We need a micro linear servo for the tail of our next small gyro-stabilised helicopter: it gets a position command and pushes or pulls the tail pitch rod in a straight line. Our contract factory will build about 50,000 a year, and I want to pay no more than $6 each at their gate, with the lead fitted.

The rod is 0.6 mm wire with a bent end and runs along the servo's long side. It needs 13.5 mm of travel, end to end in 0.065 s unloaded, and 2.67 N (272 gf) for short bursts, both at 3.7 V. Power is one lithium cell through the receiver, so 3.2 to 4.2 V, and no more than 2.5 W at that push. The command is the usual 1 to 2 ms pulse. The receiver has a three-way JST SH socket with supply in the middle; give me at least 100 mm of lead.

The airframe is already tooled. The servo sits on four posts, 2.2 mm across and 2 mm high, with 1 mm screws on an 18.7 x 15.7 mm pattern. Keep the whole thing, apart from its lead, inside 30 x 22 x 11 mm, and under 3.5 g, because every gram back there needs more than a gram in the nose. People fly from -10 to 45 °C and they crash: it has to survive a 1.5 m drop and random vibration of 0.04 g²/Hz.

The designer's answer:

**Straight push in a 30 mm bay**

Two numbers pull against each other: 13.5 mm in 0.065 s is 208 mm/s on average, and 2.67 N has to come out of 2.5 W. The rest is space and mass.

A rotary servo with an arm is the first alternative. For 13.5 mm over a 90° swing the arm must be 9.5 mm long, so 2.67 N asks for 25 mN·m at the output. A motor that fits here gives well under 1 mN·m, so that means several gear stages, and the rod end still wanders 2.8 mm sideways. A screw gives a straight push with one stage.

Motor and screw in line do not fit: a 12 mm can, 13.5 mm of travel, a 3.5 mm nut and a 1 mm bearing make 30 mm before any wall or coupling. So the motor lies beside the screw, and a spur pair joins them at the front.

A closed case is next. A 0.6 mm nylon shell over the top and four sides is about 1,150 mm², or 0.8 g. On a 2.9 g servo that breaks the 3.5 g limit. I leave the mechanism open and let the circuit board be the base plate: 0.8 mm FR4, 22 x 19 mm, with four ears on the posts. The long sides are notched 2.6 mm deep between the ears, which saves another 0.1 g. The electronics aren't in the model yet; they go underneath, within 1.2 mm, so they clear the floor between the 2 mm high posts.

**Lead, ratio and watts**

The motor is a bought coreless one, 5.5 x 12 mm, 50,000 rpm free and 0.65 mN·m stalled at 0.95 A. In 0.065 s it can turn at most 54 times.

I take a two-start thread, 1.4 mm across with 0.3 mm pitch, so the lead is 0.6 mm. The stroke is then 22.5 screw turns. With 30 teeth on the screw and 16 on the motor the ratio is 1.875, and the motor turns 42 times. At 833 turns a second that takes 0.051 s. The winding, 0.2 g at a radius of about 2 mm, has a run-up time constant near 7 ms, which leaves a few milliseconds for friction and braking. A ratio of 3 would need 67.5 turns, which the motor cannot make in the time.

Now the force. The rod pulls 2.5 mm above the screw, so the slider wants to tip. Over runners 5.2 mm long the reaction is 2.67 x 2.5 / 5.2 = 1.3 N at each end. With a friction of 0.25 that adds 0.64 N, and the nut pushes 3.3 N. At 0.15 in the thread its efficiency is 47 %, so the screw needs 3.3 x 0.6 / (2π x 0.47) = 0.67 mN·m. Through the gears, at 95 %, the motor gives 0.38 mN·m and draws 0.56 A, or 2.1 W.

Three starts, a lead of 0.9 mm, would draw about 2.6 W. One start at this ratio would need 78,000 rpm; geared 1:1 instead, its low efficiency takes 2.9 W. Two starts it is. The lead angle of 9.0° is just under the friction angle of 9.8°, so the screw should also hold with the motor off, though barely.

**Gears ahead of the board**

The can's radius and half the tunnel round the screw add up to 5.0 mm. Module 0.22 with 46 teeth, both wheels shifted by 0.25, gives centres of 5.17 mm. The gear's tip radius is 3.6 mm and the screw lies only 2.85 mm above the board, so the gear runs in front of the board's edge. Stalled, the teeth carry 0.37 N, about 6 MPa at their root over the 0.85 mm face. Moulded nylon takes that, runs quietly and costs little. The teeth are a little long, with an addendum of 1.1 modules, because moulded centres vary.

**One ball bearing**

The price aim decides the bearings. All the thrust goes to one end, so I buy one ball bearing, 1 x 3 x 1 mm, for the rear. The front sees only the gear's side load, and a greased 1.45 mm journal in a 1.5 mm hole in the frame will do. The bearing's inner ring is clamped between the end of the thread and a pressed-on brass collar. Its outer ring is bonded into a pocket between two walls, so it takes push and pull. The collar's knurled head stands outside the rear wall, where the screw can be turned by hand.

At 50,000 a year the stainless screw is worth heading and rolling: the journal is upset on 1.2 mm wire, the thread is rolled, and only the rear end is turned. Turning it all from bar would take longer and waste more metal.

**Frame, slider and position**

One moulded PA6 frame holds screw, bearing, slider and motor, so one tool sets the gear centres. It is a tunnel 4.8 mm high with a slot in its roof, and two hoops for the motor. The hoops are 0.08 mm tight, and their centre is shifted so that only the outer leg springs; the tunnel side keeps the mesh. The mould has to reach the inside of the hoops from below, which leaves a window under each, and epoxy goes in there. The motor weighs 1.26 g, so a 1,500 g shock is 19 N. The two windows bond about 15 mm² of can, which gives 60 N at a cautious 4 MPa.

The slider is acetal, for low wear on steel. Its runners lie between the board and ledges in the tunnel, with 0.1 mm of play, so they take the tipping and the thread only pushes. The slot is 17.7 mm long and the slider fills 3.5 mm of it, which leaves 0.35 mm beyond each end of the stroke before the hard stop.

For position I print a carbon track and a silver track on the board and bridge them with a stamped phosphor bronze wiper under the slider. A separate linear potentiometer would need a base and height of its own. Two pegs set the frame, and so the wiper, on the board; one stands in a slot, because nylon swells.

**Wires and building it**

Three 0.6 mm wires are soldered under the rear edge, held by a bead of hot-melt glue, and run about 120 mm, mostly twisted, to the plug. The motor's two wires go to their own pads at the rear.

The wiper is staked to the slider and the frame goes over both. The bearing drops in from above; the screw, with its gear on, is turned through the nut from the front, and the collar is pressed on. The motor slides in from the rear with its pinion fitted and is bonded from below. The board then goes on with four 0.8 mm screws, the wires are soldered, and the lead's glue comes last. For service the frame unscrews from the board once the motor wires are off; the bonded motor stays with the frame.

**Check against the brief**

- Size: met, 26.7 x 19 x 9.1 mm over motor shaft, collar and hoops, inside 30 x 22 x 11 mm.
- Mass: met as drawn, 2.9 g of 3.5 g; the electronics have to fit in the other 0.6 g.
- Posts: met, 1.2 mm holes on 18.7 x 15.7 mm.
- Rod: met if it leaves past the collar, with a 0.7 mm hole for the 0.6 mm wire; at the other end the gear stands in its way. Please confirm which end yours leaves.
- Plug and lead: met, three-way SH with supply in the middle, about 120 mm against 100 mm.
- Travel: met, 13.5 mm of the 14.2 mm between the stops.
- Stroke time: to be tested; I estimate 0.062 s.
- 2.67 N at 3.7 V: to be tested. Needs 0.38 mN·m of the motor's 0.65.
- 2.5 W: to be tested; 2.1 W by the sum above. A stall draws 0.9 A, 3.3 W, so the controller lets go after 0.3 s.
- 3.2 to 4.2 V and pulse command: to be tested; the controller's program is still to be written.
- -10 to 45 °C, drop and vibration: to be tested.
- Volume: not shown. The main pieces are moulded, headed or stamped, which suits 200 a day, but assembly time, with the glue's curing, has to be worked out with the factory.
- $6: not costed; motor, board and assembly need quotes before release. One ball bearing, moulded gears, printed tracks and a headed screw serve it.

Some weak spots stay open. The rated push is for bursts: the motor can keep up only 0.3 A, which by the sum above is 1.4 N at most. Full push can add up to 2.9 s in ten, but only 0.3 s at a time if the rod is blocked; do your bursts stay within that? The slider can rock 1.1° each way, which puts up to 0.2 mm between rod and wiper; if your gyro can't bear that, the runners need less play. With every moulding error against it, the gears' contact ratio falls to an estimated 1.1, so the first frames' centres must be measured and the tool corrected. And gears and tracks are open to dirt, with no case: they need a light cover, or a tail bay that you can keep clean.

design.py (build123d, millimetres) builds the pieces and their assembly, and ends with product, the parts list, where each made piece names the folder of its shop programs. Its other words: bodies: what moves as one, the first standing still; joins: how the copies of a body hold; joints: a tree, each at 0 in the pose drawn; flexible: thin and springy; stops: copies that meet at the end of a range; couples: gears, screws, belts and cables; cables: drawn only; order: each copy with the way it comes from, and how far; show: about six seconds of the product at work; stands: false if it is held, hung or bolted down; mounted: what a wall, door or bench holds; set: formed after fitting; part_of: the larger machine; in_place: wound, tied or threaded where it sits; carries: the load of its use; yearly: how many are made in a year; spec: the ratings, loads, sizes and flows of such a product; lead: screwed in along its way; drives: what moves each axis; tools: tool points with their payload; tolerances: datums, sizes and fits that matter, by piece.

FILE: design.py
"""Open-frame micro linear servo: a coreless motor, one spur stage, a lead screw and a slider on a circuit board."""
from math import acos, asin, cos, degrees, pi, radians, sin, sqrt, tan

from build123d import *


# Board. X runs along the screw from the gear end, Y towards the motor.
BOARD_L, BOARD_W = 22, 19
BOARD_T = 0.8
EAR_L, EAR_W, NOTCH_R = 3.3, 2.6, 0.5
MOUNT_D, MOUNT_INSET = 1.2, 1.65
MOUNT_HOLES = [(x, y) for x in (MOUNT_INSET, BOARD_L - MOUNT_INSET) for y in (MOUNT_INSET, BOARD_W - MOUNT_INSET)]
FRAME_SCREW_D, FRAME_SCREW_L, FRAME_SCREW_PITCH, FRAME_SCREW_HEAD_D, FRAME_SCREW_HEAD_H = 0.8, 2.5, 0.2, 1.5, 0.35
SCREW_CLEARANCE_D = 1
NEAR_BOSS_Y, FAR_BOSS_Y, FRONT_BOSS_X = 3.75, 15.4, 0.9
FRAME_SCREWS = [(FRONT_BOSS_X, NEAR_BOSS_Y), (19, NEAR_BOSS_Y), (FRONT_BOSS_X, FAR_BOSS_Y), (9.6, FAR_BOSS_Y)]
PEG_HOLE, PEG_SLOT, PEG_HOLE_D, PEG_SLOT_L = (19.95, 7.25), (1.3, 11.05), 1, 1.3  # the slot lets the nylon frame swell
BOARD_Z = 1.2  # the height of the parts under the board
DECK = BOARD_Z + BOARD_T
MOTOR_PADS = [(20.4, 15.4), (20.4, 13.2)]
MOTOR_PAD_D, SOLDER_H = 1.5, 0.6
MOTOR_PAD_HOLE = 0.6
LEAD_PAD_X, LEAD_PAD_YS = 20.4, (11.4, 10.1, 8.8)  # signal, supply, ground
LEAD_SKEW, BEAD_X0, BEAD_Y0, BEAD_W, BEAD_H, BEAD_R = 25, 19.4, 7.8, 5.4, 1.1, 0.4

# Gears
MODULE, PRESSURE_ANGLE, SHIFT, BACKLASH = 0.22, 20, 0.25, 0.04
GEAR_TEETH, PINION_TEETH = 30, 16
ADDENDUM, DEDENDUM = 1.1, 1.35  # in modules: long teeth stay in mesh on moulded centres
CENTRES = MODULE * ((GEAR_TEETH + PINION_TEETH) / 2 + 2 * SHIFT)
GEAR_X, GEAR_W = -2.05, 0.85
HUB_D, GEAR_L = 2.6, 1.3
PINION_X, PINION_W = -2.55, 1.9
LEAD_IN, HUB_R = 0.15, 0.2
PRESS, KNURL_RISE = 0.01, 0.04  # pinion, gear and collar hold on knurls that stand this far proud of their seats

# Axes, above the top of the board
SCREW_Y, SCREW_Z, MOTOR_Z = 6.85, 2.85, 3.3
MESH_ANGLE = degrees(asin((MOTOR_Z - SCREW_Z) / CENTRES))
MOTOR_OFFSET = CENTRES * cos(radians(MESH_ANGLE))
MOTOR_Y = SCREW_Y + MOTOR_OFFSET

# Motor
MOTOR_X, MOTOR_D, MOTOR_L, CAN_R = 0.2, 5.5, 12, 0.35
SHAFT_D, SHAFT_OUT, NOSE_D, NOSE_L, CAP_OUT = 0.8, 3.6, 2.2, 0.3, 0.4
SHAFT_RIDGES, SHAFT_KNURL_L = 8, 1.5
CAN_WALL, CAP_IN, AIR_GAP = 0.4, 0.8, 0.1  # the can's wall carries the magnet's flux
TUBE_D, TUBE_END, BUSH_D, BUSH_L = 1.8, 8.6, 1.4, 1
MAGNET_D, MAGNET_L, WINDING_FROM, WINDING_TO = 3.4, 7.2, 0.6, 9.9
ROTOR_HUB_T, COMMUTATOR_D, BRUSH_T, BRUSH_W = 0.6, 1.4, 0.1, 0.6
MOTOR_WIRE_D, MOTOR_WIRE_R = 0.5, 1.2
CAP_KEY_W, CAP_KEY_L, CAP_KEY_TURN = 0.8, 0.3, 45
BOND_W, BOND_Z = 3.2, 0.15

# Frame
WALL, DRAFT, SHUT_OFF = 0.6, 1, 3
FRAME_X0, FRAME_X1, TUNNEL_W, TUNNEL_H, EDGE_R = -0.2, 20.5, 4.5, 4.8, 0.2
ROOM_W, ROOF_T, ROOM_R = 3.3, 0.5, 0.2
LEDGE_W, LEDGE_H = 0.3, 1.3
GUIDE_W, GUIDE_H = 4, 0.9  # the slider's runners lie between the board and the ledges
PEG_D, PEG_L, PEG_LEAD_IN = 0.95, 0.7, 0.3
SLOT_X0, SLOT_W = FRAME_X0 + WALL, 1.2
SLOT_L = 17.7
BOSS_D, BASE_H, BOSS_BLEND = 2.3, 2, 0.6
PILOT_D, LIP_H, CORING_W = 0.65, 1.1, 1.1
HOOP_XS, HOOP_W, HOOP_BLEND, HOOP_FLARE = (3, 8.1), 1.5, 0.5, 0.6
HOOP_T = 0.5
BRIDGE_W, BRIDGE_RISE, BRIDGE_LEAN, BRIDGE_R = 2.3, 0.6, 12, 0.6
HOOP_GRIP = 0.08  # the hoops spring open by this much and press the can into its bed
SEAT_R, HOOP_R = MOTOR_D / 2, (MOTOR_D - HOOP_GRIP) / 2
HOOP_Y = MOTOR_OFFSET - HOOP_GRIP / 2  # only the free legs give way, so the tunnel's side keeps the gears' centres
BED_END = FRAME_SCREWS[3][0] + BOSS_D / 2
DIMPLE, DIMPLE_D, DIMPLE_DEPTH = (12.5, -1.2), 0.8, 0.05

# Ball bearing 681 and its pocket
BEARING_BORE, BEARING_D, BEARING_W = 1, 3, 1
BEARING_X = FRAME_X1 - WALL - BEARING_W
INNER_RING_D, BEARING_PLAY = 1.7, 0.04
POCKET_PLAY, POCKET_LEAD_IN = 0.05, 0.1
REAR_HOLE_D = 1.9

# Lead screw and collar
THREAD_D, THREAD_PITCH, THREAD_STARTS = 1.4, 0.3, 2
THREAD_PLAY, GREASE_FILM = 0.12, 0.04  # the play across the nut lets the runners bear first
LEAD = THREAD_STARTS * THREAD_PITCH
JOURNAL_HOLE_D, JOURNAL_PLAY, JOURNAL_X1, JOURNAL_LEAD_IN = 1.5, 0.05, SLOT_X0 - 0.1, 0.2
JOURNAL_D = JOURNAL_HOLE_D - JOURNAL_PLAY
SEAT_D, END_CHAMFER = 1.2, 0.1
TIP_D, TIP_CONE_L = 0.7, 0.25
COLLAR_D, COLLAR_HEAD_L, COLLAR_L = 1.7, 1.4, 3.4
COLLAR_NECK_D = 1.35
KNURL_RIDGES, KNURL_DEPTH = 14, 0.07
COLLAR_X = BEARING_X + BEARING_W

# Slider
TRAVEL, SLIDER_X = 13.5, 8.8
TAB_L, TAB_T, TAB_TOP, TAB_R, TAB_EDGE_R = 4.1, 1, 3.3, 0.7, 0.25
SLIDER_L, NECK_TOP = 3.5, TUNNEL_H - SCREW_Z + 0.1  # inside the slot it is shorter than its tab, for over-travel
ROD_HOLE_D, ROD_HOLE_Z, ROD_SINK_D = 0.7, 2.5, 1.2
GUIDE_PLAY, GUIDE_SIDE_PLAY = 0.1, 0.12
RUNNER_W, RUNNER_H, RUNNER_RELIEF, TAIL_L = 0.8, GUIDE_H - GUIDE_PLAY, 0.3, 1.7
SOLE_Z, RUNNERS_W = GUIDE_PLAY / 2 - SCREW_Z, GUIDE_W - GUIDE_SIDE_PLAY
BODY_W, BODY_TOP, FOOT_W, FOOT_Z, FOOT_H, BODY_R = 2.7, 1.25, 3.1, SOLE_Z + RUNNER_H, 0.9, 0.2
STUD_D, STUD_HEAD_D, STUD_HEAD_H, STUD_X, STUD_YS = 0.5, 0.8, 0.25, -1.25, (-0.5, 0.5)
NUT_SINK_D = 1.8  # leads the thread in, clears its run-out and holds grease
SLOT_MID = SLOT_X0 + SLOT_L / 2
OVER_TRAVEL = (SLOT_L - SLIDER_L - TRAVEL) / 2
STROKE = [SLOT_MID - TRAVEL / 2 - SLIDER_X, SLOT_MID + TRAVEL / 2 - SLIDER_X]
HARD_STOPS = [STROKE[0] - OVER_TRAVEL, STROKE[1] + OVER_TRAVEL]

# Wiper and printed tracks
WIPER_T, WIPER_X0, SLIT_X = 0.06, -SLIDER_L / 2, -0.8
FINGER_W, SLIT_W, TRACK_OFFSET = 0.25, 0.15, 0.725
KNEE_X, FINGER_ANGLE, FINGER_FREE, TOE_ANGLE, TOE_L, BEND_R = -0.65, 15.5, 7, 25, 0.45, 0.25
FINGER_YS = [side * TRACK_OFFSET + k * (SLIT_W + FINGER_W) / 2 for side in (-1, 1) for k in (-1, 1)]
WIPER_W = 2 * (TRACK_OFFSET + FINGER_W) + SLIT_W
TRACK_X0, TRACK_L, TRACK_PAD_L, TRACK_MARGIN = 3.4, 15.8, 0.5, 0.25
TRACK_W = SLIT_W + 2 * (FINGER_W + TRACK_MARGIN)
TRACK_T = 0.04
HEEL_RISE = (BEND_R + WIPER_T / 2) * (cos(radians(TOE_ANGLE - FINGER_ANGLE) / 2) / cos(radians(TOE_ANGLE + FINGER_ANGLE) / 2) - 1)
FINGER_L = (SCREW_Z + FOOT_Z - TRACK_T - WIPER_T + HEEL_RISE) / sin(radians(FINGER_ANGLE))

# Plug: SHR-03V-S-B, for a JST SH header, 3-way at 1.0. Its ribs lie low and its pin slots high, so it goes in one way only.
PLUG_PITCH, PLUG_W, PLUG_L, PLUG_Z, PLUG_H, PLUG_NOSE = 1, 3.1, 5, 0.45, 2, 0.3
FLANGE_W, FLANGE_L, FLANGE_H, RECESS_L = 5, 0.8, 2.8, 0.4
PLUG_RIB_W, PLUG_RIB_H = 4, 0.8
CAVITY_W, CAVITY_H, CAVITY_Z = 0.8, 1.3, 1.55
PIN_SLOT_W, PIN_SLOT_Z = 0.35, 1.8
LANCE_W, LANCE_Y0, LANCE_L, LANCE_GAP = 0.7, 1.5, 1.5, 0.25
CONTACT_W, CONTACT_L, CONTACT_Y = 0.7, 3.7, 0.9
PLUG_AT, PLUG_TURN, PLUG_TIP = (-11.3, 4.3), -6, 6  # it lies on its flange and its nose

# Lead: the wires make one left-hand turn from each point of its run to the next
WIRE_D = 0.6
LEAD_RUN = [(22.2, 25.9, 1.9), (17.8, 31.8, 2.4), (11.1, 34.7, 2.6), (3.4, 35.7, 2.6), (-4.4, 35, 2.4), (-12.9, 33.1, 2.2), (-20.7, 29.6, 1.9), (-26.1, 24.8, 1.6),
            (-29.9, 19.5, 1.4), (-32.6, 12.9, 1.2), (-32.2, 3.4, 1.1), (-28.8, -3.3, 1), (-24.1, -6.9, 0.9), (-17.7, -5.8, 1), (-14.4, -2.5, 1.2), (-12, 2.2, 1.3)]
SIGNAL_RUN = [(22.3, 12.3, 0.9), (23.2, 14.4, 0.8), (23.9, 17.1, 0.7), (24.6, 19.5, 0.7), (23.4, 22.4, 1.5)]
SUPPLY_RUN = [(22.7, 11.2, 0.9), (23.9, 13.7, 0.9), (24.3, 15.3, 1.1), (24.1, 17.2, 1.4), (23.8, 19.4, 1.3), (23.1, 22.2, 1)]
GROUND_RUN = [(22.9, 10, 0.9), (24.7, 13.6, 0.9), (25.7, 15.5, 1.2), (25.8, 17.4, 1.5), (24.6, 18.9, 1.9), (23.2, 20.3, 2), (22.5, 22.5, 2.1)]

# The motor's two wires, from its cap to the board
WHITE_RUN = [(14.2, 12.6, 5.3), (15.3, 12, 5), (16.2, 11.8, 4.4), (17, 11.6, 3.5), (18.1, 11.5, 2.6), (19.5, 12.1, 2.3)]
BLACK_RUN = [(13.7, 10.8, 5.3), (14.6, 11.9, 6), (14.5, 13.3, 6.4), (14, 14.6, 6.1), (13.2, 15.6, 5.5), (12.3, 16.1, 4.7),
             (11.5, 16.7, 3.2), (11.8, 17, 1.6), (13.3, 16.7, 0.9), (16, 16.1, 0.9), (18.5, 15.7, 0.9)]

ON_BASE, HANGING = (Align.CENTER, Align.CENTER, Align.MIN), (Align.CENTER, Align.CENTER, Align.MAX)


def lean(height, angle=DRAFT):
    return height * tan(radians(angle))


def make_board():
    with BuildPart() as board:
        with BuildSketch() as outline:
            Rectangle(BOARD_L, BOARD_W, align=Align.MIN)
            with Locations((BOARD_L / 2, 0), (BOARD_L / 2, BOARD_W)):
                RectangleRounded(BOARD_L - 2 * EAR_L, 2 * EAR_W, NOTCH_R, mode=Mode.SUBTRACT)
        extrude(amount=BOARD_T)
        for places, d in ((MOUNT_HOLES, MOUNT_D), (FRAME_SCREWS, SCREW_CLEARANCE_D), (MOTOR_PADS, MOTOR_PAD_HOLE)):
            with Locations(*places):
                Hole(d / 2)
        # the frame's pegs
        with BuildSketch():
            with Locations(PEG_HOLE):
                Circle(PEG_HOLE_D / 2)
            with Locations(PEG_SLOT):
                SlotOverall(PEG_SLOT_L, PEG_HOLE_D)
        extrude(amount=BOARD_T, mode=Mode.SUBTRACT)
    return board.part


def make_track():
    with BuildPart() as track:
        Box(TRACK_L, TRACK_W, TRACK_T, align=(Align.MIN, Align.CENTER, Align.MIN))
    return track.part


def make_solder_joint():
    with BuildPart() as joint:
        with BuildSketch(Plane.XZ):
            Ellipse(MOTOR_PAD_D / 2, SOLDER_H)
            Rectangle(MOTOR_PAD_D, MOTOR_PAD_D, align=Align.MIN, mode=Mode.INTERSECT)
        revolve(axis=Axis.Z)
    return joint.part


def make_lead_relief():
    """A bead of glue over the lead's three joints and the start of their sleeves. It hangs from z = 0."""
    length = BOARD_L - BEAD_X0
    with BuildPart() as bead:
        with Locations((BEAD_X0, BEAD_Y0, -BEAD_H)):
            Box(length, BEAD_W, BEAD_H, align=Align.MIN)
        fillet(bead.edges().filter_by(lambda e: e.center().Z < 0), BEAD_R)
        with BuildSketch():
            with Locations(*[Location((LEAD_PAD_X, y), LEAD_SKEW) * Pos(-WIRE_D / 2, 0) for y in LEAD_PAD_YS]):
                Rectangle(length, WIRE_D, align=(Align.MIN, Align.CENTER))
        extrude(amount=-WIRE_D, mode=Mode.SUBTRACT)
    return bead.part


def tunnel_room():
    """The slider's way, open towards the board, with the guide for its runners."""
    height = TUNNEL_H - ROOF_T
    with BuildPart() as room:
        with BuildSketch():
            with Locations((SLOT_MID, 0)):
                Rectangle(SLOT_L + 2 * lean(height, DRAFT / 2), ROOM_W + 2 * lean(height, DRAFT / 2))
        extrude(amount=height, taper=DRAFT / 2)
        fillet(room.edges().group_by(Axis.Z)[-1].filter_by(Axis.X), ROOM_R)
        # the guide runs on under the bearing, on both sides of a pier that carries the rear peg
        end, pier = SLOT_X0 + SLOT_L + TAIL_L + ROOM_R, PEG_HOLE[0] - WALL
        with BuildSketch():
            with Locations((SLOT_X0 - lean(height, DRAFT / 2), 0)):
                Rectangle(end - SLOT_X0 + lean(height, DRAFT / 2), GUIDE_W, align=(Align.MIN, Align.CENTER))
            with Locations((pier, 0)):
                RectangleRounded(TAIL_L, RUNNERS_W - 2 * RUNNER_W - ROOM_R, ROOM_R, align=(Align.MIN, Align.CENTER), mode=Mode.SUBTRACT)
        extrude(amount=GUIDE_H)
    return room.part


def hoop_section(radius, bridge_w):
    """An arch over the motor, with a raised bridge that lets it spring."""
    with BuildSketch() as arch:
        with Locations((HOOP_Y, MOTOR_Z)):
            Circle(radius)
            Trapezoid(2 * (radius + lean(MOTOR_Z)), MOTOR_Z, 90 - DRAFT, align=(Align.CENTER, Align.MAX))
            height = radius + BRIDGE_RISE
            Trapezoid(bridge_w + 2 * lean(height, BRIDGE_LEAN), height, 90 - BRIDGE_LEAN, align=(Align.CENTER, Align.MIN))
        split(bisect_by=Plane.XZ, keep=Keep.BOTTOM)
        corners = arch.vertices().group_by(Axis.Y)
        fillet(corners[-1], min(BRIDGE_R, bridge_w / 5))
        fillet(corners[-2], BRIDGE_R / 2)
    return arch.sketch


def hoop_room(x):
    """The room under one hoop, down through a window in the motor's bed."""
    height = MOTOR_Z + HOOP_R + BRIDGE_RISE
    with BuildPart() as room:
        extrude(Plane.YZ.offset(x) * hoop_section(HOOP_R, BRIDGE_W - 1.8 * HOOP_T), amount=HOOP_W, both=True)
        with BuildSketch(Plane.XZ):
            with Locations((x, 0)):
                Trapezoid(HOOP_W + 2 * lean(height + WALL, SHUT_OFF), height + WALL, 90 - SHUT_OFF, align=(Align.CENTER, Align.MIN))
        extrude(amount=-BOARD_W, mode=Mode.INTERSECT)
    return room.part


def hoop_flare(x):
    """Blends both sides of a hoop into the tunnel's wall."""
    with BuildPart() as flare:
        with BuildSketch(Plane.XY.offset(BASE_H)):
            with Locations((x, TUNNEL_W / 2 + HOOP_FLARE)):
                Rectangle(HOOP_W + 2 * HOOP_FLARE, HOOP_FLARE + 2 * EDGE_R, align=(Align.CENTER, Align.MAX))
                with GridLocations(HOOP_W + 2 * HOOP_FLARE, 0, 2, 1):
                    Circle(HOOP_FLARE, mode=Mode.SUBTRACT)
        extrude(amount=TUNNEL_H - BASE_H)
        with BuildSketch(Plane.YZ.offset(x)):
            with Locations((MOTOR_OFFSET, MOTOR_Z)):
                Circle(SEAT_R + HOOP_GRIP / 2)
        extrude(amount=2 * HOOP_W, both=True, mode=Mode.SUBTRACT)
    return flare.part


def bed_room(y, start, end):
    """Cores out a thick corner of the motor's bed, from below."""
    with BuildPart() as room:
        with BuildSketch(Plane.YZ.offset(start)):
            with Locations((y, 0)):
                Trapezoid(CORING_W, BASE_H - WALL, 90 - SHUT_OFF, align=Align.MIN)
            with Locations((MOTOR_OFFSET, MOTOR_Z)):
                Circle(SEAT_R + WALL, mode=Mode.SUBTRACT)
        extrude(amount=end - start)
    return room.part


CORINGS = [(GUIDE_W / 2 + WALL, HOOP_XS[0], BED_END - WALL), (HOOP_Y + HOOP_R - CORING_W, *HOOP_XS)]


def pilot_rooms():
    """The screws' pilot holes, each with a lead-in one pitch deep."""
    with BuildPart() as rooms:
        with Locations(*[(x, y - SCREW_Y, 0) for x, y in FRAME_SCREWS]):
            Cylinder(PILOT_D / 2, BASE_H, align=ON_BASE)
            Cone(FRAME_SCREW_D / 2, PILOT_D / 2, FRAME_SCREW_PITCH, align=ON_BASE)
    return rooms.solids()


def screw_rooms():
    """The lead screw's holes through the front and the rear wall, each with a lead-in."""
    rooms = []
    for d, x, way in ((JOURNAL_HOLE_D, FRAME_X0 - lean(TUNNEL_H), 1), (REAR_HOLE_D, FRAME_X1 + lean(TUNNEL_H), -1)):
        with BuildPart() as room:
            with Locations(Plane((x, 0, SCREW_Z), z_dir=(way, 0, 0))):
                Cylinder(d / 2, abs(SLOT_MID - x), align=ON_BASE)
                Cone(d / 2 + lean(JOURNAL_LEAD_IN, 30), d / 2, JOURNAL_LEAD_IN, align=ON_BASE)
        rooms.append(room.part)
    return rooms


def make_frame():
    """Origin: under the screw's axis, on the board's front edge."""
    bosses = [(x, y - SCREW_Y) for x, y in FRAME_SCREWS]
    with BuildPart() as frame:
        # tunnel
        with BuildSketch():
            with Locations(((FRAME_X0 + FRAME_X1) / 2, 0)):
                RectangleRounded(FRAME_X1 - FRAME_X0 + 2 * lean(TUNNEL_H), TUNNEL_W + 2 * lean(TUNNEL_H), 2 * EDGE_R)
        extrude(amount=TUNNEL_H, taper=DRAFT)
        fillet(frame.edges().group_by(Axis.Z)[-1], EDGE_R)
        # ledges along the foot
        with BuildSketch():
            with Locations((bosses[0][0], 0)):
                Rectangle(bosses[1][0] + BOSS_D / 3 - bosses[0][0], TUNNEL_W + 2 * LEDGE_W, align=(Align.MIN, Align.CENTER))
        extrude(amount=LEDGE_H, taper=DRAFT)
        # motor bed, and screw bosses that blend into the tunnel
        with BuildSketch() as base:
            with Locations((FRAME_X0, 0)):
                Rectangle(BED_END - FRAME_X0, bosses[2][1], align=Align.MIN)
            with Locations(*bosses):
                Circle(BOSS_D / 2)
            with Locations(*bosses[:2]):
                Rectangle(BOSS_D, BOSS_D / 2, align=(Align.CENTER, Align.MIN))
            with Locations((bosses[0][0], -TUNNEL_W / 2)):
                Rectangle(bosses[1][0] - bosses[0][0], LEDGE_W, align=Align.MIN)
            fillet(base.vertices().filter_by_position(Axis.Y, -TUNNEL_W / 2 - EDGE_R, -TUNNEL_W / 2 + EDGE_R), BOSS_BLEND)
        extrude(amount=BASE_H, taper=DRAFT)
        # two pegs set the frame, and so the wiper, on the board
        with Locations(*[(x, y - SCREW_Y, 0) for x, y in (PEG_HOLE, PEG_SLOT)]):
            Cylinder(PEG_D / 2, PEG_L - PEG_LEAD_IN, align=HANGING)
            with Locations((0, 0, -PEG_L)):
                Cone(PEG_D / 2 - lean(PEG_LEAD_IN, 30), PEG_D / 2, PEG_LEAD_IN, align=ON_BASE)
        # the motor's seat, up to a lip at the front
        with BuildSketch(Plane.YZ.offset(MOTOR_X)):
            with Locations((MOTOR_OFFSET, MOTOR_Z)):
                Circle(SEAT_R)
        extrude(amount=MOTOR_L, mode=Mode.SUBTRACT)
        with BuildSketch(Plane.YZ.offset(MOTOR_X)):
            with Locations((MOTOR_OFFSET, MOTOR_Z)):
                Circle(MOTOR_Z - LIP_H)
        extrude(amount=-2 * WALL, mode=Mode.SUBTRACT)
        # hoops
        for x in HOOP_XS:
            with BuildSketch(Plane.YZ.offset(x)) as hoop:
                add(hoop_section(HOOP_R + HOOP_T, BRIDGE_W))
                with Locations((ROOM_W / 2, TUNNEL_H)):
                    Rectangle(MOTOR_OFFSET, WALL, align=(Align.MIN, Align.MAX))
                fillet(hoop.vertices().sort_by_distance((TUNNEL_W / 2, TUNNEL_H, 0))[0], HOOP_BLEND)
            extrude(amount=HOOP_W / 2, both=True)
            add(hoop_flare(x))
            add(hoop_room(x), mode=Mode.SUBTRACT)
        add([bed_room(*coring) for coring in CORINGS], mode=Mode.SUBTRACT)
        # slider's way and slot
        add(tunnel_room(), mode=Mode.SUBTRACT)
        with Locations((SLOT_MID, 0, TUNNEL_H)):
            Box(SLOT_L, SLOT_W, 2 * WALL, mode=Mode.SUBTRACT)
        # bearing pocket: the ring drops onto a half-round seat, between two walls that take its thrust
        with BuildSketch(Plane.YZ.offset(BEARING_X - POCKET_PLAY / 2)):
            with Locations((0, SCREW_Z)):
                Circle((BEARING_D + POCKET_PLAY) / 2)
                Rectangle(BEARING_D + POCKET_PLAY, TUNNEL_H, align=(Align.CENTER, Align.MIN))
        extrude(amount=BEARING_W + POCKET_PLAY, mode=Mode.SUBTRACT)
        chamfer(frame.edges(Select.LAST).group_by(Axis.Z)[-1].filter_by(Axis.Y), POCKET_LEAD_IN)
        # the screw's holes in the end walls
        add(screw_rooms(), mode=Mode.SUBTRACT)
        add(pilot_rooms(), mode=Mode.SUBTRACT)
        with Locations((*DIMPLE, TUNNEL_H)):
            Hole(DIMPLE_D / 2, DIMPLE_DEPTH)
    return frame.part


def make_motor_bond():
    """Epoxy in the window under a hoop: it sticks to the can and bears on the window's walls. Origin: under the motor's axis."""
    with BuildPart() as bond:
        with BuildSketch(Plane.YZ):
            with Locations((0, BOND_Z)):
                Rectangle(BOND_W, BASE_H, align=(Align.CENTER, Align.MIN))
            with Locations((0, MOTOR_Z)):
                Circle(SEAT_R, mode=Mode.SUBTRACT)
        extrude(amount=HOOP_W, both=True)
        add(hoop_room(0).moved(Pos(0, -MOTOR_OFFSET)), mode=Mode.INTERSECT)
    return bond.part


def gear_section(teeth, turn=0):
    """Involute teeth; unturned, one points along +X."""
    pitch_r, alpha = MODULE * teeth / 2, radians(PRESSURE_ANGLE)
    base_r, tip_r, root_r = pitch_r * cos(alpha), pitch_r + MODULE * (ADDENDUM + SHIFT), pitch_r - MODULE * (DEDENDUM - SHIFT)
    thickness = MODULE * (pi / 2 + 2 * SHIFT * tan(alpha)) - BACKLASH / 2

    def flank(r, side, k):
        roll = acos(min(base_r / r, 1))
        angle = radians(turn) + 2 * pi * k / teeth + side * (thickness / (2 * pitch_r) + tan(alpha) - alpha - tan(roll) + roll)
        return r * cos(angle), r * sin(angle)

    radii = (root_r, (root_r + tip_r) / 2, tip_r)
    with BuildSketch() as section:
        with BuildLine():
            for k in range(teeth):
                ThreePointArc([flank(r, -1, k) for r in radii])
                RadiusArc(flank(tip_r, -1, k), flank(tip_r, 1, k), -tip_r)
                ThreePointArc([flank(r, 1, k) for r in reversed(radii)])
                RadiusArc(flank(root_r, 1, k), flank(root_r, -1, k + 1), -root_r)
        make_face()
        fillet([v for v in section.vertices() if Vector(v).length < root_r + MODULE / 10], MODULE / 4)
    return section.sketch


def make_gear():
    with BuildPart() as gear:
        extrude(gear_section(GEAR_TEETH, 90), amount=GEAR_W)
        with BuildSketch(Plane.XY.offset(GEAR_W)):
            Circle(HUB_D / 2)
        extrude(amount=GEAR_L - GEAR_W, taper=DRAFT)
        fillet([e for e in gear.edges().group_by(Axis.Z)[2] if e.is_closed], HUB_R)
        with Locations((0, 0, GEAR_L)):
            CounterSinkHole((SEAT_D - PRESS) / 2, (SEAT_D - PRESS) / 2 + LEAD_IN, counter_sink_angle=60)
    return gear.part


def make_pinion():
    with BuildPart() as pinion:
        extrude(gear_section(PINION_TEETH, 180 / PINION_TEETH), amount=PINION_W)
        with Locations((0, 0, PINION_W)):
            CounterSinkHole((SHAFT_D - PRESS) / 2, (SHAFT_D - PRESS) / 2 + LEAD_IN, counter_sink_angle=60)
    return pinion.part


# Steps of the lead screw (diameter, end): gear seat, journal, thread, bearing seat, collar seat
SCREW_STEPS = [(SEAT_D, GEAR_L), (JOURNAL_D, JOURNAL_X1 - GEAR_X), (THREAD_D, BEARING_X - GEAR_X),
               (BEARING_BORE, COLLAR_X - END_CHAMFER / 2 - TIP_CONE_L - GEAR_X), (TIP_D + PRESS, COLLAR_X + COLLAR_L - GEAR_X)]


def make_lead_screw():
    """Collar seat and bearing seat go ahead as a pilot, and keep the nut square while the thread starts."""
    # the knurls for gear and collar are drawn plain
    with BuildPart() as screw:
        start = 0
        for d, end in SCREW_STEPS:
            with Locations((0, 0, start)):
                Cylinder(d / 2, end - start, align=ON_BASE)
            start = end
        ends = screw.edges().filter_by(GeomType.CIRCLE).group_by(Axis.Z)
        chamfer([ends[0][0], ends[-3].sort_by(SortBy.RADIUS)[-1], ends[-1][0]], END_CHAMFER)
        with Locations((0, 0, SCREW_STEPS[3][1])):
            Cone(BEARING_BORE / 2, (TIP_D + PRESS) / 2, TIP_CONE_L, align=ON_BASE)
    return screw.part


def make_collar():
    neck_r, neck_l, head_r = COLLAR_NECK_D / 2, COLLAR_L - COLLAR_HEAD_L, COLLAR_D / 2
    with BuildPart() as collar:
        with BuildSketch(Plane.XZ):
            Polygon((0, 0), (neck_r, 0), (neck_r, neck_l), (head_r, neck_l + head_r - neck_r), (head_r, COLLAR_L), (0, COLLAR_L), align=None)
        revolve(axis=Axis.Z)
        chamfer(collar.edges().group_by(Axis.Z)[-1], END_CHAMFER)
        # straight knurl
        with BuildSketch(Plane.XY.offset(neck_l)):
            with PolarLocations(COLLAR_D / 2, KNURL_RIDGES):
                RegularPolygon(KNURL_DEPTH, 4)
        extrude(amount=COLLAR_HEAD_L, mode=Mode.SUBTRACT)
        Hole(TIP_D / 2)
    return collar.part


def ring(outer, inner, start, end):
    with BuildPart() as part:
        with BuildSketch(Plane.XY.offset(start)):
            Circle(outer / 2)
            Circle(inner / 2, mode=Mode.SUBTRACT)
        extrude(amount=end - start)
    return part.part


def make_bearing_outer_ring():
    # balls and cage are drawn as part of this ring
    with BuildPart() as outer:
        add(ring(BEARING_D, INNER_RING_D + BEARING_PLAY, 0, BEARING_W))
        chamfer(outer.edges().filter_by(GeomType.CIRCLE).sort_by(SortBy.RADIUS)[-2:], END_CHAMFER / 2)
    return outer.part


def make_bearing_inner_ring():
    return ring(INNER_RING_D, BEARING_BORE, 0, BEARING_W)


def make_slider(staked=True):
    """Origin: on the thread's axis, in the middle. The runners take the pushrod's tipping moment, so the thread only pushes.
    Unstaked, its two studs stand straight."""
    with BuildPart() as slider:
        with BuildSketch(Plane.YZ) as section:
            with Locations((0, FOOT_Z)):
                Rectangle(FOOT_W, FOOT_H, align=(Align.CENTER, Align.MIN))
                Rectangle(BODY_W, BODY_TOP - FOOT_Z, align=(Align.CENTER, Align.MIN))
            fillet(section.vertices().group_by(Axis.Y)[-1], BODY_R)
        extrude(amount=SLIDER_L / 2, both=True)
        # runners, relieved beside the tracks, with tails that lengthen the guide
        with BuildSketch(Plane.YZ.offset(-SLIDER_L / 2)) as runners:
            with Locations((0, SOLE_Z)), GridLocations(RUNNERS_W - RUNNER_W, 0, 2, 1):
                Rectangle(RUNNER_W, RUNNER_H, align=(Align.CENTER, Align.MIN))
            chamfer(runners.vertices().group_by(Axis.Y)[0].sort_by(Axis.X)[1:3], RUNNER_RELIEF)
        extrude(amount=SLIDER_L + TAIL_L)
        # tab, on its neck
        with BuildPart() as tab:
            with BuildSketch(Plane.XZ) as side:
                with Locations((0, NECK_TOP)):
                    Rectangle(TAB_L, TAB_TOP - NECK_TOP, align=(Align.CENTER, Align.MIN))
                fillet(side.vertices().group_by(Axis.Y)[-1], TAB_R)
            extrude(amount=TAB_T / 2, both=True)
            fillet(tab.edges().filter_by(Axis.Y, reverse=True).filter_by(lambda e: e.center().Z > NECK_TOP + BODY_R), TAB_EDGE_R)
        Box(SLIDER_L, TAB_T, NECK_TOP, align=ON_BASE)
        with Locations(*[Plane((0, side * TAB_T / 2, ROD_HOLE_Z), z_dir=(0, side, 0)) for side in (-1, 1)]):
            CounterSinkHole(ROD_HOLE_D / 2, ROD_SINK_D / 2, TAB_T, 90)
        with Locations(*[Plane((side * SLIDER_L / 2, 0, 0), z_dir=(side, 0, 0)) for side in (-1, 1)]):
            CounterSinkHole(THREAD_D / 2, NUT_SINK_D / 2, SLIDER_L, 90)
        # studs for the wiper
        spare = STUD_HEAD_H * (STUD_HEAD_D / STUD_D) ** 2
        with Locations(*[(STUD_X, y, FOOT_Z) for y in STUD_YS]):
            Cylinder(STUD_D / 2, WIPER_T + (0 if staked else spare), align=HANGING)
        if staked:
            with Locations(*[(STUD_X, y, FOOT_Z - WIPER_T) for y in STUD_YS]):
                Cylinder(STUD_HEAD_D / 2, STUD_HEAD_H, align=HANGING)
        else:
            chamfer(slider.edges(Select.LAST).group_by(Axis.Z)[0], END_CHAMFER)
    return slider.part


def make_grease():
    """The nut's charge: it lies in the thread's play and fills both mouths."""
    # the film on the rest of the thread and on the journal is left undrawn
    inner, film, mouth, end = THREAD_D / 2, THREAD_D / 2 + GREASE_FILM, NUT_SINK_D / 2, SLIDER_L / 2
    with BuildPart() as grease:
        with BuildSketch(Plane.XZ):
            Polygon((inner, -end), (mouth, -end), (film, mouth - film - end), (film, end - mouth + film), (mouth, end), (inner, end), align=None)
        revolve(axis=Axis.Z)
    return grease.part


def make_wiper():
    """Origin: on the slider's foot. Drawn as it sits on the tracks. Its holes are a push fit on the studs."""
    slope, rise = radians(FINGER_ANGLE), radians(TOE_ANGLE)
    knee = Vector(KNEE_X, -WIPER_T / 2)
    heel = knee + Vector(cos(slope), -sin(slope)) * FINGER_L
    toe = heel + Vector(cos(rise), sin(rise)) * TOE_L
    with BuildPart() as wiper:
        with BuildSketch():
            with Locations((WIPER_X0, 0)):
                Rectangle(SLIT_X - WIPER_X0, WIPER_W, align=(Align.MIN, Align.CENTER))
            with Locations(*[(STUD_X, y) for y in STUD_YS]):
                Circle(STUD_D / 2, mode=Mode.SUBTRACT)
        extrude(amount=-WIPER_T)
        for y in FINGER_YS:
            with BuildSketch(Plane.XZ.offset(-y)):
                with BuildLine():
                    FilletPolyline((SLIT_X, knee.Y), knee, heel, toe, radius=BEND_R + WIPER_T / 2)
                trace(line_width=WIPER_T)
            extrude(amount=FINGER_W / 2, both=True)
    return wiper.part


# The motor's parts: the can's front face lies on z = 0, and the can runs towards +z.
CAN_BORE = MOTOR_D - 2 * CAN_WALL
WINDING_BORE = MAGNET_D + 2 * AIR_GAP
CAP_Z = MOTOR_L - CAP_IN


def cap_keys():
    """Two lugs of the cap, which lie in notches in the can's rim."""
    with BuildPart() as keys:
        with BuildSketch(Plane.XY.offset(MOTOR_L)):
            Circle(MOTOR_D / 2)
            Rectangle(2 * MOTOR_D, CAP_KEY_W, rotation=CAP_KEY_TURN, mode=Mode.INTERSECT)
        extrude(amount=-CAP_KEY_L)
    return keys.part


def make_motor_can():
    with BuildPart() as can:
        Cylinder(MOTOR_D / 2, MOTOR_L, align=ON_BASE)
        fillet(can.edges().group_by(Axis.Z)[0], CAN_R)
        with Locations((0, 0, CAN_WALL)):
            Cylinder(CAN_BORE / 2, MOTOR_L, align=ON_BASE, mode=Mode.SUBTRACT)
        add(cap_keys(), mode=Mode.SUBTRACT)
        # the nose, and the tube that carries magnet and bushes
        with Locations((0, 0, -NOSE_L)):
            Cylinder(NOSE_D / 2, NOSE_L + TUBE_END - MAGNET_L, align=ON_BASE)
            Cylinder(TUBE_D / 2, NOSE_L + TUBE_END, align=ON_BASE)
        Hole(BUSH_D / 2)
    return can.part


def make_motor_magnet():
    return ring(MAGNET_D, TUBE_D, TUBE_END - MAGNET_L, TUBE_END)


def make_motor_bush():
    return ring(BUSH_D, SHAFT_D + BEARING_PLAY, 0, BUSH_L)


def make_motor_cap():
    with BuildPart() as cap:
        with Locations((0, 0, MOTOR_L)):
            Cylinder(MOTOR_D / 2 - AIR_GAP, CAP_OUT, align=ON_BASE)
        fillet(cap.edges().group_by(Axis.Z)[-1], CAP_OUT / 2)
        with Locations((0, 0, CAP_Z)):
            Cylinder(CAN_BORE / 2, CAP_IN, align=ON_BASE)
        add(cap_keys())
        with Locations((0, 0, MOTOR_L + CAP_OUT)):
            with PolarLocations(MOTOR_WIRE_R, 2, 90):
                Hole(MOTOR_WIRE_D / 2)
    return cap.part


def make_motor_brush():
    """A post on the cap, on which the wire ends, and a leaf that lies on the commutator."""
    with BuildPart() as brush:
        with Locations((-BRUSH_W / 2, MOTOR_WIRE_R, CAP_Z)):
            Box((BRUSH_W + COMMUTATOR_D) / 2 + BRUSH_T, BRUSH_W, BRUSH_W + 2 * AIR_GAP, align=(Align.MIN, Align.CENTER, Align.MAX))
        with Locations((COMMUTATOR_D / 2, MOTOR_WIRE_R, CAP_Z - 2 * AIR_GAP)):
            Box(BRUSH_T, MOTOR_WIRE_R + BRUSH_W, BRUSH_W, align=(Align.MIN, Align.MAX, Align.MAX))
    return brush.part


def make_motor_shaft():
    with BuildPart() as shaft:
        with Locations((0, 0, -SHAFT_OUT)):
            Cylinder(SHAFT_D / 2, SHAFT_OUT + CAP_Z, align=ON_BASE)
        fillet(shaft.edges().filter_by(GeomType.CIRCLE), SHAFT_D / 4)
        # straight knurl under the pinion
        with BuildSketch(Plane.XY.offset(PINION_X + PINION_W / 2 - MOTOR_X)):
            with PolarLocations(SHAFT_D / 2, SHAFT_RIDGES):
                RegularPolygon(KNURL_RISE, 4)
        extrude(amount=SHAFT_KNURL_L / 2, both=True)
    return shaft.part


def make_motor_winding():
    """The cup winding on its hub, with the commutator."""
    hub = TUBE_END + AIR_GAP
    with BuildPart() as winding:
        add(ring(CAN_BORE - 2 * AIR_GAP, WINDING_BORE, WINDING_FROM, WINDING_TO))
        add(ring(WINDING_BORE, SHAFT_D, hub, hub + ROTOR_HUB_T))
        add(ring(COMMUTATOR_D, SHAFT_D, hub, CAP_Z - AIR_GAP))
    return winding.part


def make_frame_screw():
    with BuildPart() as screw:
        Cylinder(FRAME_SCREW_HEAD_D / 2, FRAME_SCREW_HEAD_H, align=ON_BASE)
        fillet(screw.edges().group_by(Axis.Z)[-1], FRAME_SCREW_HEAD_H / 2)
        with Locations((0, 0, FRAME_SCREW_HEAD_H)):
            for turn in (0, 90):
                Box(FRAME_SCREW_D, FRAME_SCREW_D / 4, 1.5 * FRAME_SCREW_HEAD_H, rotation=(0, 0, turn), mode=Mode.SUBTRACT)
        Cylinder(FRAME_SCREW_D / 2, FRAME_SCREW_L, align=HANGING)
        chamfer(screw.edges().group_by(Axis.Z)[0], END_CHAMFER)
    return screw.part


def make_plug_housing():
    """Origin: the foot of the rear face; it plugs in towards +y."""
    from_rear, from_foot = (Align.CENTER, Align.MIN, Align.CENTER), (Align.CENTER, Align.MIN, Align.MIN)
    with BuildPart() as housing:
        with Locations((0, 0, PLUG_Z)):
            Box(PLUG_W, PLUG_L, PLUG_H, align=from_foot)
            chamfer(housing.edges().group_by(Axis.Y)[-1], PLUG_NOSE)
            Box(PLUG_RIB_W, PLUG_L - 2 * PLUG_NOSE, PLUG_RIB_H, align=from_foot)
        with BuildSketch():
            RectangleRounded(FLANGE_W, FLANGE_L, PLUG_NOSE / 2, align=(Align.CENTER, Align.MIN))
        extrude(amount=FLANGE_H)
        Box(3 * PLUG_PITCH, RECESS_L, CAVITY_Z + CAVITY_H / 2, align=from_foot, mode=Mode.SUBTRACT)
        with GridLocations(PLUG_PITCH, 0, 3, 1):
            with Locations((0, 0, CAVITY_Z)):
                Box(CAVITY_W, CONTACT_Y + CONTACT_L, CAVITY_H, align=from_rear, mode=Mode.SUBTRACT)
            with Locations((0, LANCE_Y0 + LANCE_L, PIN_SLOT_Z)):
                Box(PIN_SLOT_W, PLUG_L, PLUG_H, align=from_foot, mode=Mode.SUBTRACT)
        # three lances, cut free on three sides
        with BuildSketch(Plane.XY.offset(FLANGE_H)):
            with Locations((0, LANCE_Y0)):
                Rectangle(PLUG_W, LANCE_L + LANCE_GAP, align=(Align.CENTER, Align.MIN))
                with GridLocations(PLUG_PITCH, 0, 3, 1):
                    Rectangle(LANCE_W, LANCE_L, align=(Align.CENTER, Align.MIN), mode=Mode.SUBTRACT)
        extrude(amount=CAVITY_Z + CAVITY_H / 2 - FLANGE_H, mode=Mode.SUBTRACT)
    return housing.part


def make_plug_contact():
    with BuildPart() as contact:
        Box(CONTACT_W, CONTACT_L, CAVITY_H, align=(Align.CENTER, Align.MIN, Align.CENTER))
        with Locations((0, CONTACT_L, PIN_SLOT_Z - CAVITY_Z)):
            Box(PIN_SLOT_W / 2, CONTACT_L, CAVITY_H, align=ON_BASE, mode=Mode.SUBTRACT)
        with Locations(Plane.XZ):
            Hole(WIRE_D / 2, CONTACT_L / 3)
    return contact.part


def on_screw(x):
    return Location((x, SCREW_Y, DECK + SCREW_Z), (MESH_ANGLE, 90, 0))


def on_motor(x):
    return Location((x, MOTOR_Y, DECK + MOTOR_Z), (MESH_ANGLE, 90, 0))


PLUG = Location((*PLUG_AT, FLANGE_L * sin(radians(PLUG_TIP))), (0, 0, PLUG_TURN)) * Rot(-PLUG_TIP, 0, 0)


def run(points, ways=None):
    """Points of a wire on the base, each with the way that it runs there."""
    points = [Vector(p) for p in points]
    along = [(points[min(k + 1, len(points) - 1)] - points[max(k - 1, 0)]).normalized() for k in range(len(points))]
    for k, way in (ways or {}).items():
        along[k] = Vector(way).normalized()
    return [["base", [round(v, 2) for v in p], [round(v, 3) for v in way]] for p, way in zip(points, along)]


def lead_wire(pad, loose, phase, pin):
    """From its pad under the board, loose at first, then twisted with the others, into its contact."""
    steps, under = 6, BOARD_Z - WIRE_D / 2
    centre = Edge.make_spline([Vector(p) for p in LEAD_RUN])
    marks = [centre.param_at_point(p) for p in LEAD_RUN]
    points = [(LEAD_PAD_X, LEAD_PAD_YS[pad], under), *loose]
    for a, b in zip(marks, marks[1:]):
        for k in range(steps):
            u, angle = a + (b - a) * k / steps, radians(phase - 360 * k / steps)
            side = (centre % u).cross(Vector(0, 0, 1)).normalized()
            points.append(centre @ u + (side.cross(centre % u) * cos(angle) + side * sin(angle)) * (WIRE_D / sqrt(3)))
    points += [(PLUG * Pos(pin * PLUG_PITCH, y, CAVITY_Z)).position for y in (-0.3, CONTACT_Y + CONTACT_L / 4)]
    into = (PLUG * Pos(0, 1, 0)).position - PLUG.position
    skew = (cos(radians(LEAD_SKEW)), sin(radians(LEAD_SKEW)), 0)
    return run(points, {0: skew, 1: skew, -2: into, -1: into})


def motor_wire(side, way, pad):
    """From a brush, out through the cap, to its pad."""
    in_cap = [(on_motor(MOTOR_X) * Pos(0, side * MOTOR_WIRE_R, z)).position for z in (CAP_Z, MOTOR_L + CAP_OUT)]
    return run([*in_cap, *way, pad], {1: (1, 0, 0)})

if __name__ == "__main__":
    track, motor_bush, motor_brush = make_track(), make_motor_bush(), make_motor_brush()
    frame_screw, solder_joint, plug_contact = make_frame_screw(), make_solder_joint(), make_plug_contact()
    motor_bond = make_motor_bond()
    assembly = Compound(children=[
        Location((0, 0, BOARD_Z)) * make_board(),  # Board-1
        Location((TRACK_X0, SCREW_Y - TRACK_OFFSET, DECK)) * track,  # Carbon track-1
        Location((TRACK_X0, SCREW_Y + TRACK_OFFSET, DECK)) * track,  # Silver track-1
        Location((0, SCREW_Y, DECK)) * make_frame(),  # Frame-1
        *[Location((x, y, BOARD_Z), (180, 0, 0)) * frame_screw for x, y in FRAME_SCREWS],  # Frame screw
        on_motor(MOTOR_X) * make_motor_can(),  # Motor can-1
        on_motor(MOTOR_X) * make_motor_magnet(),  # Motor magnet-1
        *[on_motor(MOTOR_X + z) * motor_bush for z in (-NOSE_L, TUBE_END - BUSH_L)],  # Motor bush
        on_motor(MOTOR_X) * make_motor_cap(),  # Motor cap-1
        *[on_motor(MOTOR_X) * Rot(0, 0, turn) * motor_brush for turn in (0, 180)],  # Motor brush
        on_motor(MOTOR_X) * make_motor_shaft(),  # Motor shaft-1
        on_motor(MOTOR_X) * make_motor_winding(),  # Motor winding-1
        *[Location((x, MOTOR_Y, DECK)) * motor_bond for x in HOOP_XS],  # Motor bond
        on_motor(PINION_X) * make_pinion(),  # Pinion-1
        on_screw(GEAR_X) * make_gear(),  # Gear-1
        on_screw(GEAR_X) * make_lead_screw(),  # Lead screw-1
        on_screw(BEARING_X) * make_bearing_outer_ring(),  # Bearing outer ring-1
        on_screw(BEARING_X) * make_bearing_inner_ring(),  # Bearing inner ring-1
        on_screw(COLLAR_X) * make_collar(),  # Collar-1
        Location((SLIDER_X, SCREW_Y, DECK + SCREW_Z)) * make_slider(),  # Slider-1
        Location((SLIDER_X, SCREW_Y, DECK + SCREW_Z + FOOT_Z)) * make_wiper(),  # Wiper-1
        on_screw(SLIDER_X) * make_grease(),  # Grease-1
        *[Location((x, y, DECK)) * solder_joint for x, y in MOTOR_PADS],  # Solder joint
        Location((0, 0, BOARD_Z)) * make_lead_relief(),  # Lead relief-1
        PLUG * make_plug_housing(),  # Plug housing-1
        *[PLUG * Pos(pin * PLUG_PITCH, CONTACT_Y, CAVITY_Z) * plug_contact for pin in (-1, 0, 1)],  # Plug contact
    ])

MOTOR = "coreless motor 5.5 x 12, N38H, knurled shaft 0.8, 3.7 V, 50000 rpm, 3.9 ohm, stall 0.65 mN m at 0.95 A"
BEARING = "ball bearing 681, 1 x 3 x 1"
CONNECTOR = "plug JST SHR-03V-S-B, 1.0 pitch, 3-way, with crimp contacts, 1 A"
MOTOR_PARTS = ["Motor can-1", "Motor magnet-1", "Motor bush-1", "Motor bush-2", "Motor cap-1", "Motor brush-1", "Motor brush-2", "Motor shaft-1", "Motor winding-1"]
FORCE, STALL_FORCE, STROKE_TIME = 2.67, 3.5, 0.065  # at 3.7 V; the force is a short-time figure and the time is unloaded, as usual for servos
STALL_TIME, HEAT_TIME, LASTING_AMPS = 0.3, 10, 0.3  # U1's limits, in seconds and amperes
MOULD_BAND = 0.04  # either way, on the moulded seats and bores
ROD_POINT = [SLIDER_X, SCREW_Y, DECK + SCREW_Z + ROD_HOLE_Z]

product = {
    "name": "Micro linear servo",
    "yearly": 50000,
    "pieces": {
        "Board": {"folder": "board", "material": "FR4", "finish": "#0f6b3a plastic"},
        "Carbon track": {"bought": "carbon ink, screen-printed potentiometer track 5 kohm", "material": "carbon ink", "finish": "black paint", "grams": 0.001},
        "Silver track": {"bought": "silver ink, screen-printed collector track", "material": "silver ink", "finish": "silver", "grams": 0.002},
        "Frame": {"folder": "frame", "material": "PA6", "finish": "black plastic"},
        "Frame screw": {"bought": "micro self-tapping screw 0.8 x 2.5, thin pan head 1.5, cross recess", "material": "steel", "finish": "blackened steel", "grams": 0.013,
                        "threads": [{"male": True, "d": FRAME_SCREW_D, "pitch": -FRAME_SCREW_PITCH, "from": [0, 0, 0], "to": [0, 0, -FRAME_SCREW_L]}]},
        "Motor can": {"bought": MOTOR, "material": "steel, nickel plated", "finish": "nickel", "grams": 0.65},
        "Motor magnet": {"bought": MOTOR, "material": "NdFeB", "finish": "nickel", "grams": 0.3},
        "Motor bush": {"bought": MOTOR, "material": "sintered bronze", "finish": "brass", "grams": 0.007},
        "Motor cap": {"bought": MOTOR, "material": "PA6", "finish": "white plastic", "grams": 0.03},
        "Motor brush": {"bought": MOTOR, "material": "phosphor bronze", "finish": "brass", "grams": 0.003},
        "Motor shaft": {"bought": MOTOR, "material": "stainless steel", "finish": "steel", "grams": 0.06},
        "Motor winding": {"bought": MOTOR, "material": "copper", "finish": "copper", "grams": 0.2},
        "Motor bond": {"bought": "toughened epoxy adhesive, 120 C", "material": "epoxy", "finish": "black plastic", "grams": 0.005},
        "Pinion": {"folder": "pinion", "material": "PA6", "finish": "white plastic"},
        "Gear": {"folder": "gear", "material": "PA6", "finish": "white plastic"},
        "Lead screw": {"folder": "lead_screw", "material": "stainless steel 304", "finish": "steel",
                       "threads": [{"male": True, "d": THREAD_D, "pitch": THREAD_PITCH, "from": [0, 0, SCREW_STEPS[1][1]], "to": [0, 0, SCREW_STEPS[2][1]]}]},
        "Bearing outer ring": {"bought": BEARING, "material": "bearing steel", "finish": "steel", "grams": 0.022},
        "Bearing inner ring": {"bought": BEARING, "material": "bearing steel", "finish": "steel", "grams": 0.008},
        "Collar": {"folder": "collar", "material": "brass C360", "finish": "brass"},
        "Slider": {"folder": "slider", "material": "acetal (POM)", "finish": "white plastic", "set": True,
                   "threads": [{"male": False, "d": THREAD_D, "pitch": THREAD_PITCH, "from": [-SLIDER_L / 2, 0, 0], "to": [SLIDER_L / 2, 0, 0]}]},
        "Wiper": {"folder": "wiper", "material": "phosphor bronze", "finish": "gold", "flexible": True},  # the strip is bought gilded
        "Grease": {"bought": "PTFE grease for plastics, synthetic, NLGI 2, -40 to 120 C", "material": "grease", "finish": "white plastic", "grams": 0.002},
        "Solder joint": {"bought": "solder SAC305", "material": "tin", "finish": "tin", "grams": 0.005},  # the lead's three joints are left undrawn
        "Lead relief": {"bought": "polyamide hot-melt glue", "material": "hot-melt glue", "finish": "black plastic", "grams": 0.013},
        "Plug housing": {"bought": CONNECTOR, "material": "PA6", "finish": "#ece8da plastic", "grams": 0.035},
        "Plug contact": {"bought": CONNECTOR, "material": "phosphor bronze", "finish": "tin", "grams": 0.007},
    },
    "bodies": {
        "base": ["Board-1", "Frame-1"],
        "slider": ["Slider-1", "Wiper-1", "Grease-1"],
        "screw": ["Lead screw-1", "Gear-1", "Collar-1", "Bearing inner ring-1"],
        "rotor": ["Motor shaft-1", "Motor winding-1", "Pinion-1"],
    },
    "joins": [
        ["Carbon track-1", "Board-1", "glue"], ["Silver track-1", "Board-1", "glue"],  # inks, printed and cured on the bare board before reflow
        ["Motor can-1", "Frame-1", "press"], ["Pinion-1", "Motor shaft-1", "press"],
        ["Gear-1", "Lead screw-1", "press"], ["Collar-1", "Lead screw-1", "press"],
        ["Bearing outer ring-1", "Frame-1", "glue"], ["Slider-1", "Wiper-1", "stake"],
        *[[f"Motor bond-{k}", other, "glue"] for k in (1, 2) for other in ("Motor can-1", "Frame-1")],
        ["Solder joint-1", "Board-1", "solder"], ["Solder joint-2", "Board-1", "solder"], ["Lead relief-1", "Board-1", "glue"],
    ],
    "joints": [
        {"name": "stroke", "type": "slide", "on": "base", "moves": "slider", "at": [SLIDER_X, SCREW_Y, DECK + SCREW_Z], "axis": [1, 0, 0], "range": STROKE},
        {"name": "screw", "type": "hinge", "on": "base", "moves": "screw", "at": [BEARING_X, SCREW_Y, DECK + SCREW_Z], "axis": [1, 0, 0]},
        {"name": "rotor", "type": "hinge", "on": "base", "moves": "rotor", "at": [MOTOR_X, MOTOR_Y, DECK + MOTOR_Z], "axis": [1, 0, 0]},
    ],
    # The tunnel's end walls are the stops, OVER_TRAVEL beyond each end of the stroke that U1 commands.
    "stops": [{"joint": "stroke", "at": end, "between": ["Slider-1", "Frame-1"]} for end in HARD_STOPS],
    "couples": [
        {"follows": "screw", "drive": "stroke", "ratio": -360 / LEAD, "starts": THREAD_STARTS, "between": ["Lead screw-1", "Slider-1"]},
        {"follows": "rotor", "drive": "screw", "ratio": -GEAR_TEETH / PINION_TEETH, "between": ["Pinion-1", "Gear-1"]},
    ],
    "drives": [{"joint": "stroke", "by": ["Motor can-1", "Motor shaft-1"], "rated": FORCE, "peak": STALL_FORCE, "speed": round(TRAVEL / STROKE_TIME)}],
    "tools": [{"on": "Slider-1", "at": ROD_POINT, "payload_kg": 0.272}],  # a push along the screw, not a mass that is carried
    # Supply: one rail from the receiver, 3.2 to 4.2 V, 0.6 A at rated force and 0.9 A stalled; red and brown bring it to J1.
    # Logic: the same rail behind 22 ohms, 5 mA, for the controller U1 and the carbon track.
    # Command: pulses of 1 to 2 ms on orange, to U1. With no pulses the bridge lets the motor go.
    # Motor: H-bridge Q1 to Q4 (MOSFETs, 3 A), by the black and the white wire from J2.
    # Overload: U1 works the current out from supply, duty and the wiper's speed. It keeps its root mean square over HEAT_TIME under
    # LASTING_AMPS, and lets the motor go until the next change of command when the slider has been blocked for STALL_TIME.
    # Position: the wiper joins carbon and silver, and the silver track goes to U1's converter.
    "cables": [
        {"d": WIRE_D, "finish": "#e8801a plastic", "through": lead_wire(0, SIGNAL_RUN, 120, 1)},
        {"d": WIRE_D, "finish": "#e02818 plastic", "through": lead_wire(1, SUPPLY_RUN, 240, 0)},
        {"d": WIRE_D, "finish": "#4a2a20 plastic", "through": lead_wire(2, GROUND_RUN, 0, -1)},
        {"d": MOTOR_WIRE_D, "finish": "black plastic", "through": motor_wire(-1, BLACK_RUN, (*MOTOR_PADS[0], BOARD_Z - MOTOR_WIRE_D / 2))},
        {"d": MOTOR_WIRE_D, "finish": "white plastic", "through": motor_wire(1, WHITE_RUN, (*MOTOR_PADS[1], DECK + MOTOR_WIRE_D / 2))},
    ],
    "order": [
        {"put": ["Wiper-1"]},
        {"put": ["Slider-1"], "from": [0, 0, 1], "travel": 2},
        {"put": ["Frame-1"], "from": [0, 0, 1], "travel": 8},
        {"put": ["Bearing outer ring-1", "Bearing inner ring-1"], "from": [0, 0, 1], "travel": 6},  # onto a dot of the motor's epoxy
        {"put": ["Grease-1"], "in_place": "poured"},  # and a film on thread and journal; runners and tracks stay dry
        {"group": "screw", "steps": [{"put": ["Lead screw-1"]}, {"put": ["Gear-1"], "from": [-1, 0, 0], "travel": 4}]},
        # turned in by its gear, with the slider held against the rear wall
        {"put": ["@screw"], "from": [-1, 0, 0], "travel": 26, "lead": LEAD, "at": [GEAR_X, SCREW_Y, DECK + SCREW_Z]},
        {"put": ["Collar-1"], "from": [1, 0, 0], "travel": 5},
        {"group": "motor", "steps": [{"put": MOTOR_PARTS}, {"put": ["Pinion-1"], "from": [-1, 0, 0], "travel": 4}]},
        {"put": ["@motor"], "from": [1, 0, 0], "travel": 25},
        {"put": ["Motor bond-1", "Motor bond-2"], "in_place": "poured"},
        {"group": "board", "steps": [{"put": ["Board-1"]}, {"put": ["Carbon track-1", "Silver track-1"], "from": [0, 0, 1], "travel": 2}]},
        {"put": ["@board"], "from": [0, 0, -1], "travel": 5},
        {"put": [f"Frame screw-{k + 1}" for k in range(len(FRAME_SCREWS))], "from": [0, 0, -1], "travel": 5},
        {"put": ["Solder joint-1", "Solder joint-2"], "from": [0, 0, 1], "travel": 3},
        {"put": ["Lead relief-1"], "from": [0, 0, -1], "travel": 3},  # dispensed hot over the soldered lead
        {"put": ["Plug housing-1", "Plug contact-1", "Plug contact-2", "Plug contact-3"], "from": [0, 0, 1], "travel": 5},
    ],
    "show": [{"move": {"stroke": STROKE[1]}, "seconds": 1.3}, {"move": {"stroke": STROKE[0]}, "seconds": 2.2}, {"move": {"stroke": STROKE[1] / 3}, "seconds": 1.3},
             {"move": {"stroke": STROKE[0] / 4}, "seconds": 0.7}, {"move": {"stroke": 0}, "seconds": 0.5}],
    "carries": [{"on": ["Slider-1"], "newtons": FORCE, "way": [-1, 0, 0]}],
    "tolerances": {
        "Pinion": {"features": [{"at": [0, 0, PINION_W / 2], "size": [-MOULD_BAND, MOULD_BAND]}]},
        "Gear": {"features": [{"at": [0, 0, GEAR_W / 2], "size": [-MOULD_BAND, MOULD_BAND]}]},
        "Collar": {"features": [{"at": [0, 0, COLLAR_L / 2], "size": [0, 0.02]}]},
        "Frame": {"features": [{"at": [x, HOOP_Y + HOOP_R * cos(pi / 6), MOTOR_Z + HOOP_R * sin(pi / 6)], "size": [-MOULD_BAND, MOULD_BAND]} for x in HOOP_XS] + [
            {"at": [(FRAME_X0 + SLOT_X0) / 2, 0, SCREW_Z], "d": JOURNAL_HOLE_D, "size": [-MOULD_BAND, MOULD_BAND], "position": 3 * MOULD_BAND},
            {"at": [BEARING_X + BEARING_W / 2, 0, SCREW_Z - (BEARING_D + POCKET_PLAY) / 2], "size": [-MOULD_BAND, MOULD_BAND]},
            {"at": [PEG_HOLE[0], PEG_HOLE[1] - SCREW_Y, -PEG_LEAD_IN / 2], "d": PEG_D, "size": [-MOULD_BAND, MOULD_BAND]},
            {"at": [SLOT_MID, -(GUIDE_W + ROOM_W) / 4, GUIDE_H], "place": GUIDE_PLAY / 2}]},
        "Slider": {"features": [{"at": [0, (RUNNERS_W + FOOT_W) / 4, FOOT_Z], "place": GUIDE_PLAY / 2}]},
        "Lead screw": {"features": [{"at": [0, 0, GEAR_L + WALL], "d": JOURNAL_D, "size": "h7"},
                                    {"at": [0, 0, BEARING_X + BEARING_W / 3 - GEAR_X], "d": BEARING_BORE, "size": "h5"}]},
    },
    "stands": False, "mounted": ["Board-1"], "part_of": "model helicopter",
    "spec": {"grams": 2.9, "volts": 3.7, "watts": 2.5, "celsius": [-10, 45], "g2_per_hz": 0.04, "drop_mm": 1500,
             "loads": [{"on": "Slider-1", "newtons": FORCE, "way": [1, 0, 0], "at": ROD_POINT}]},
}
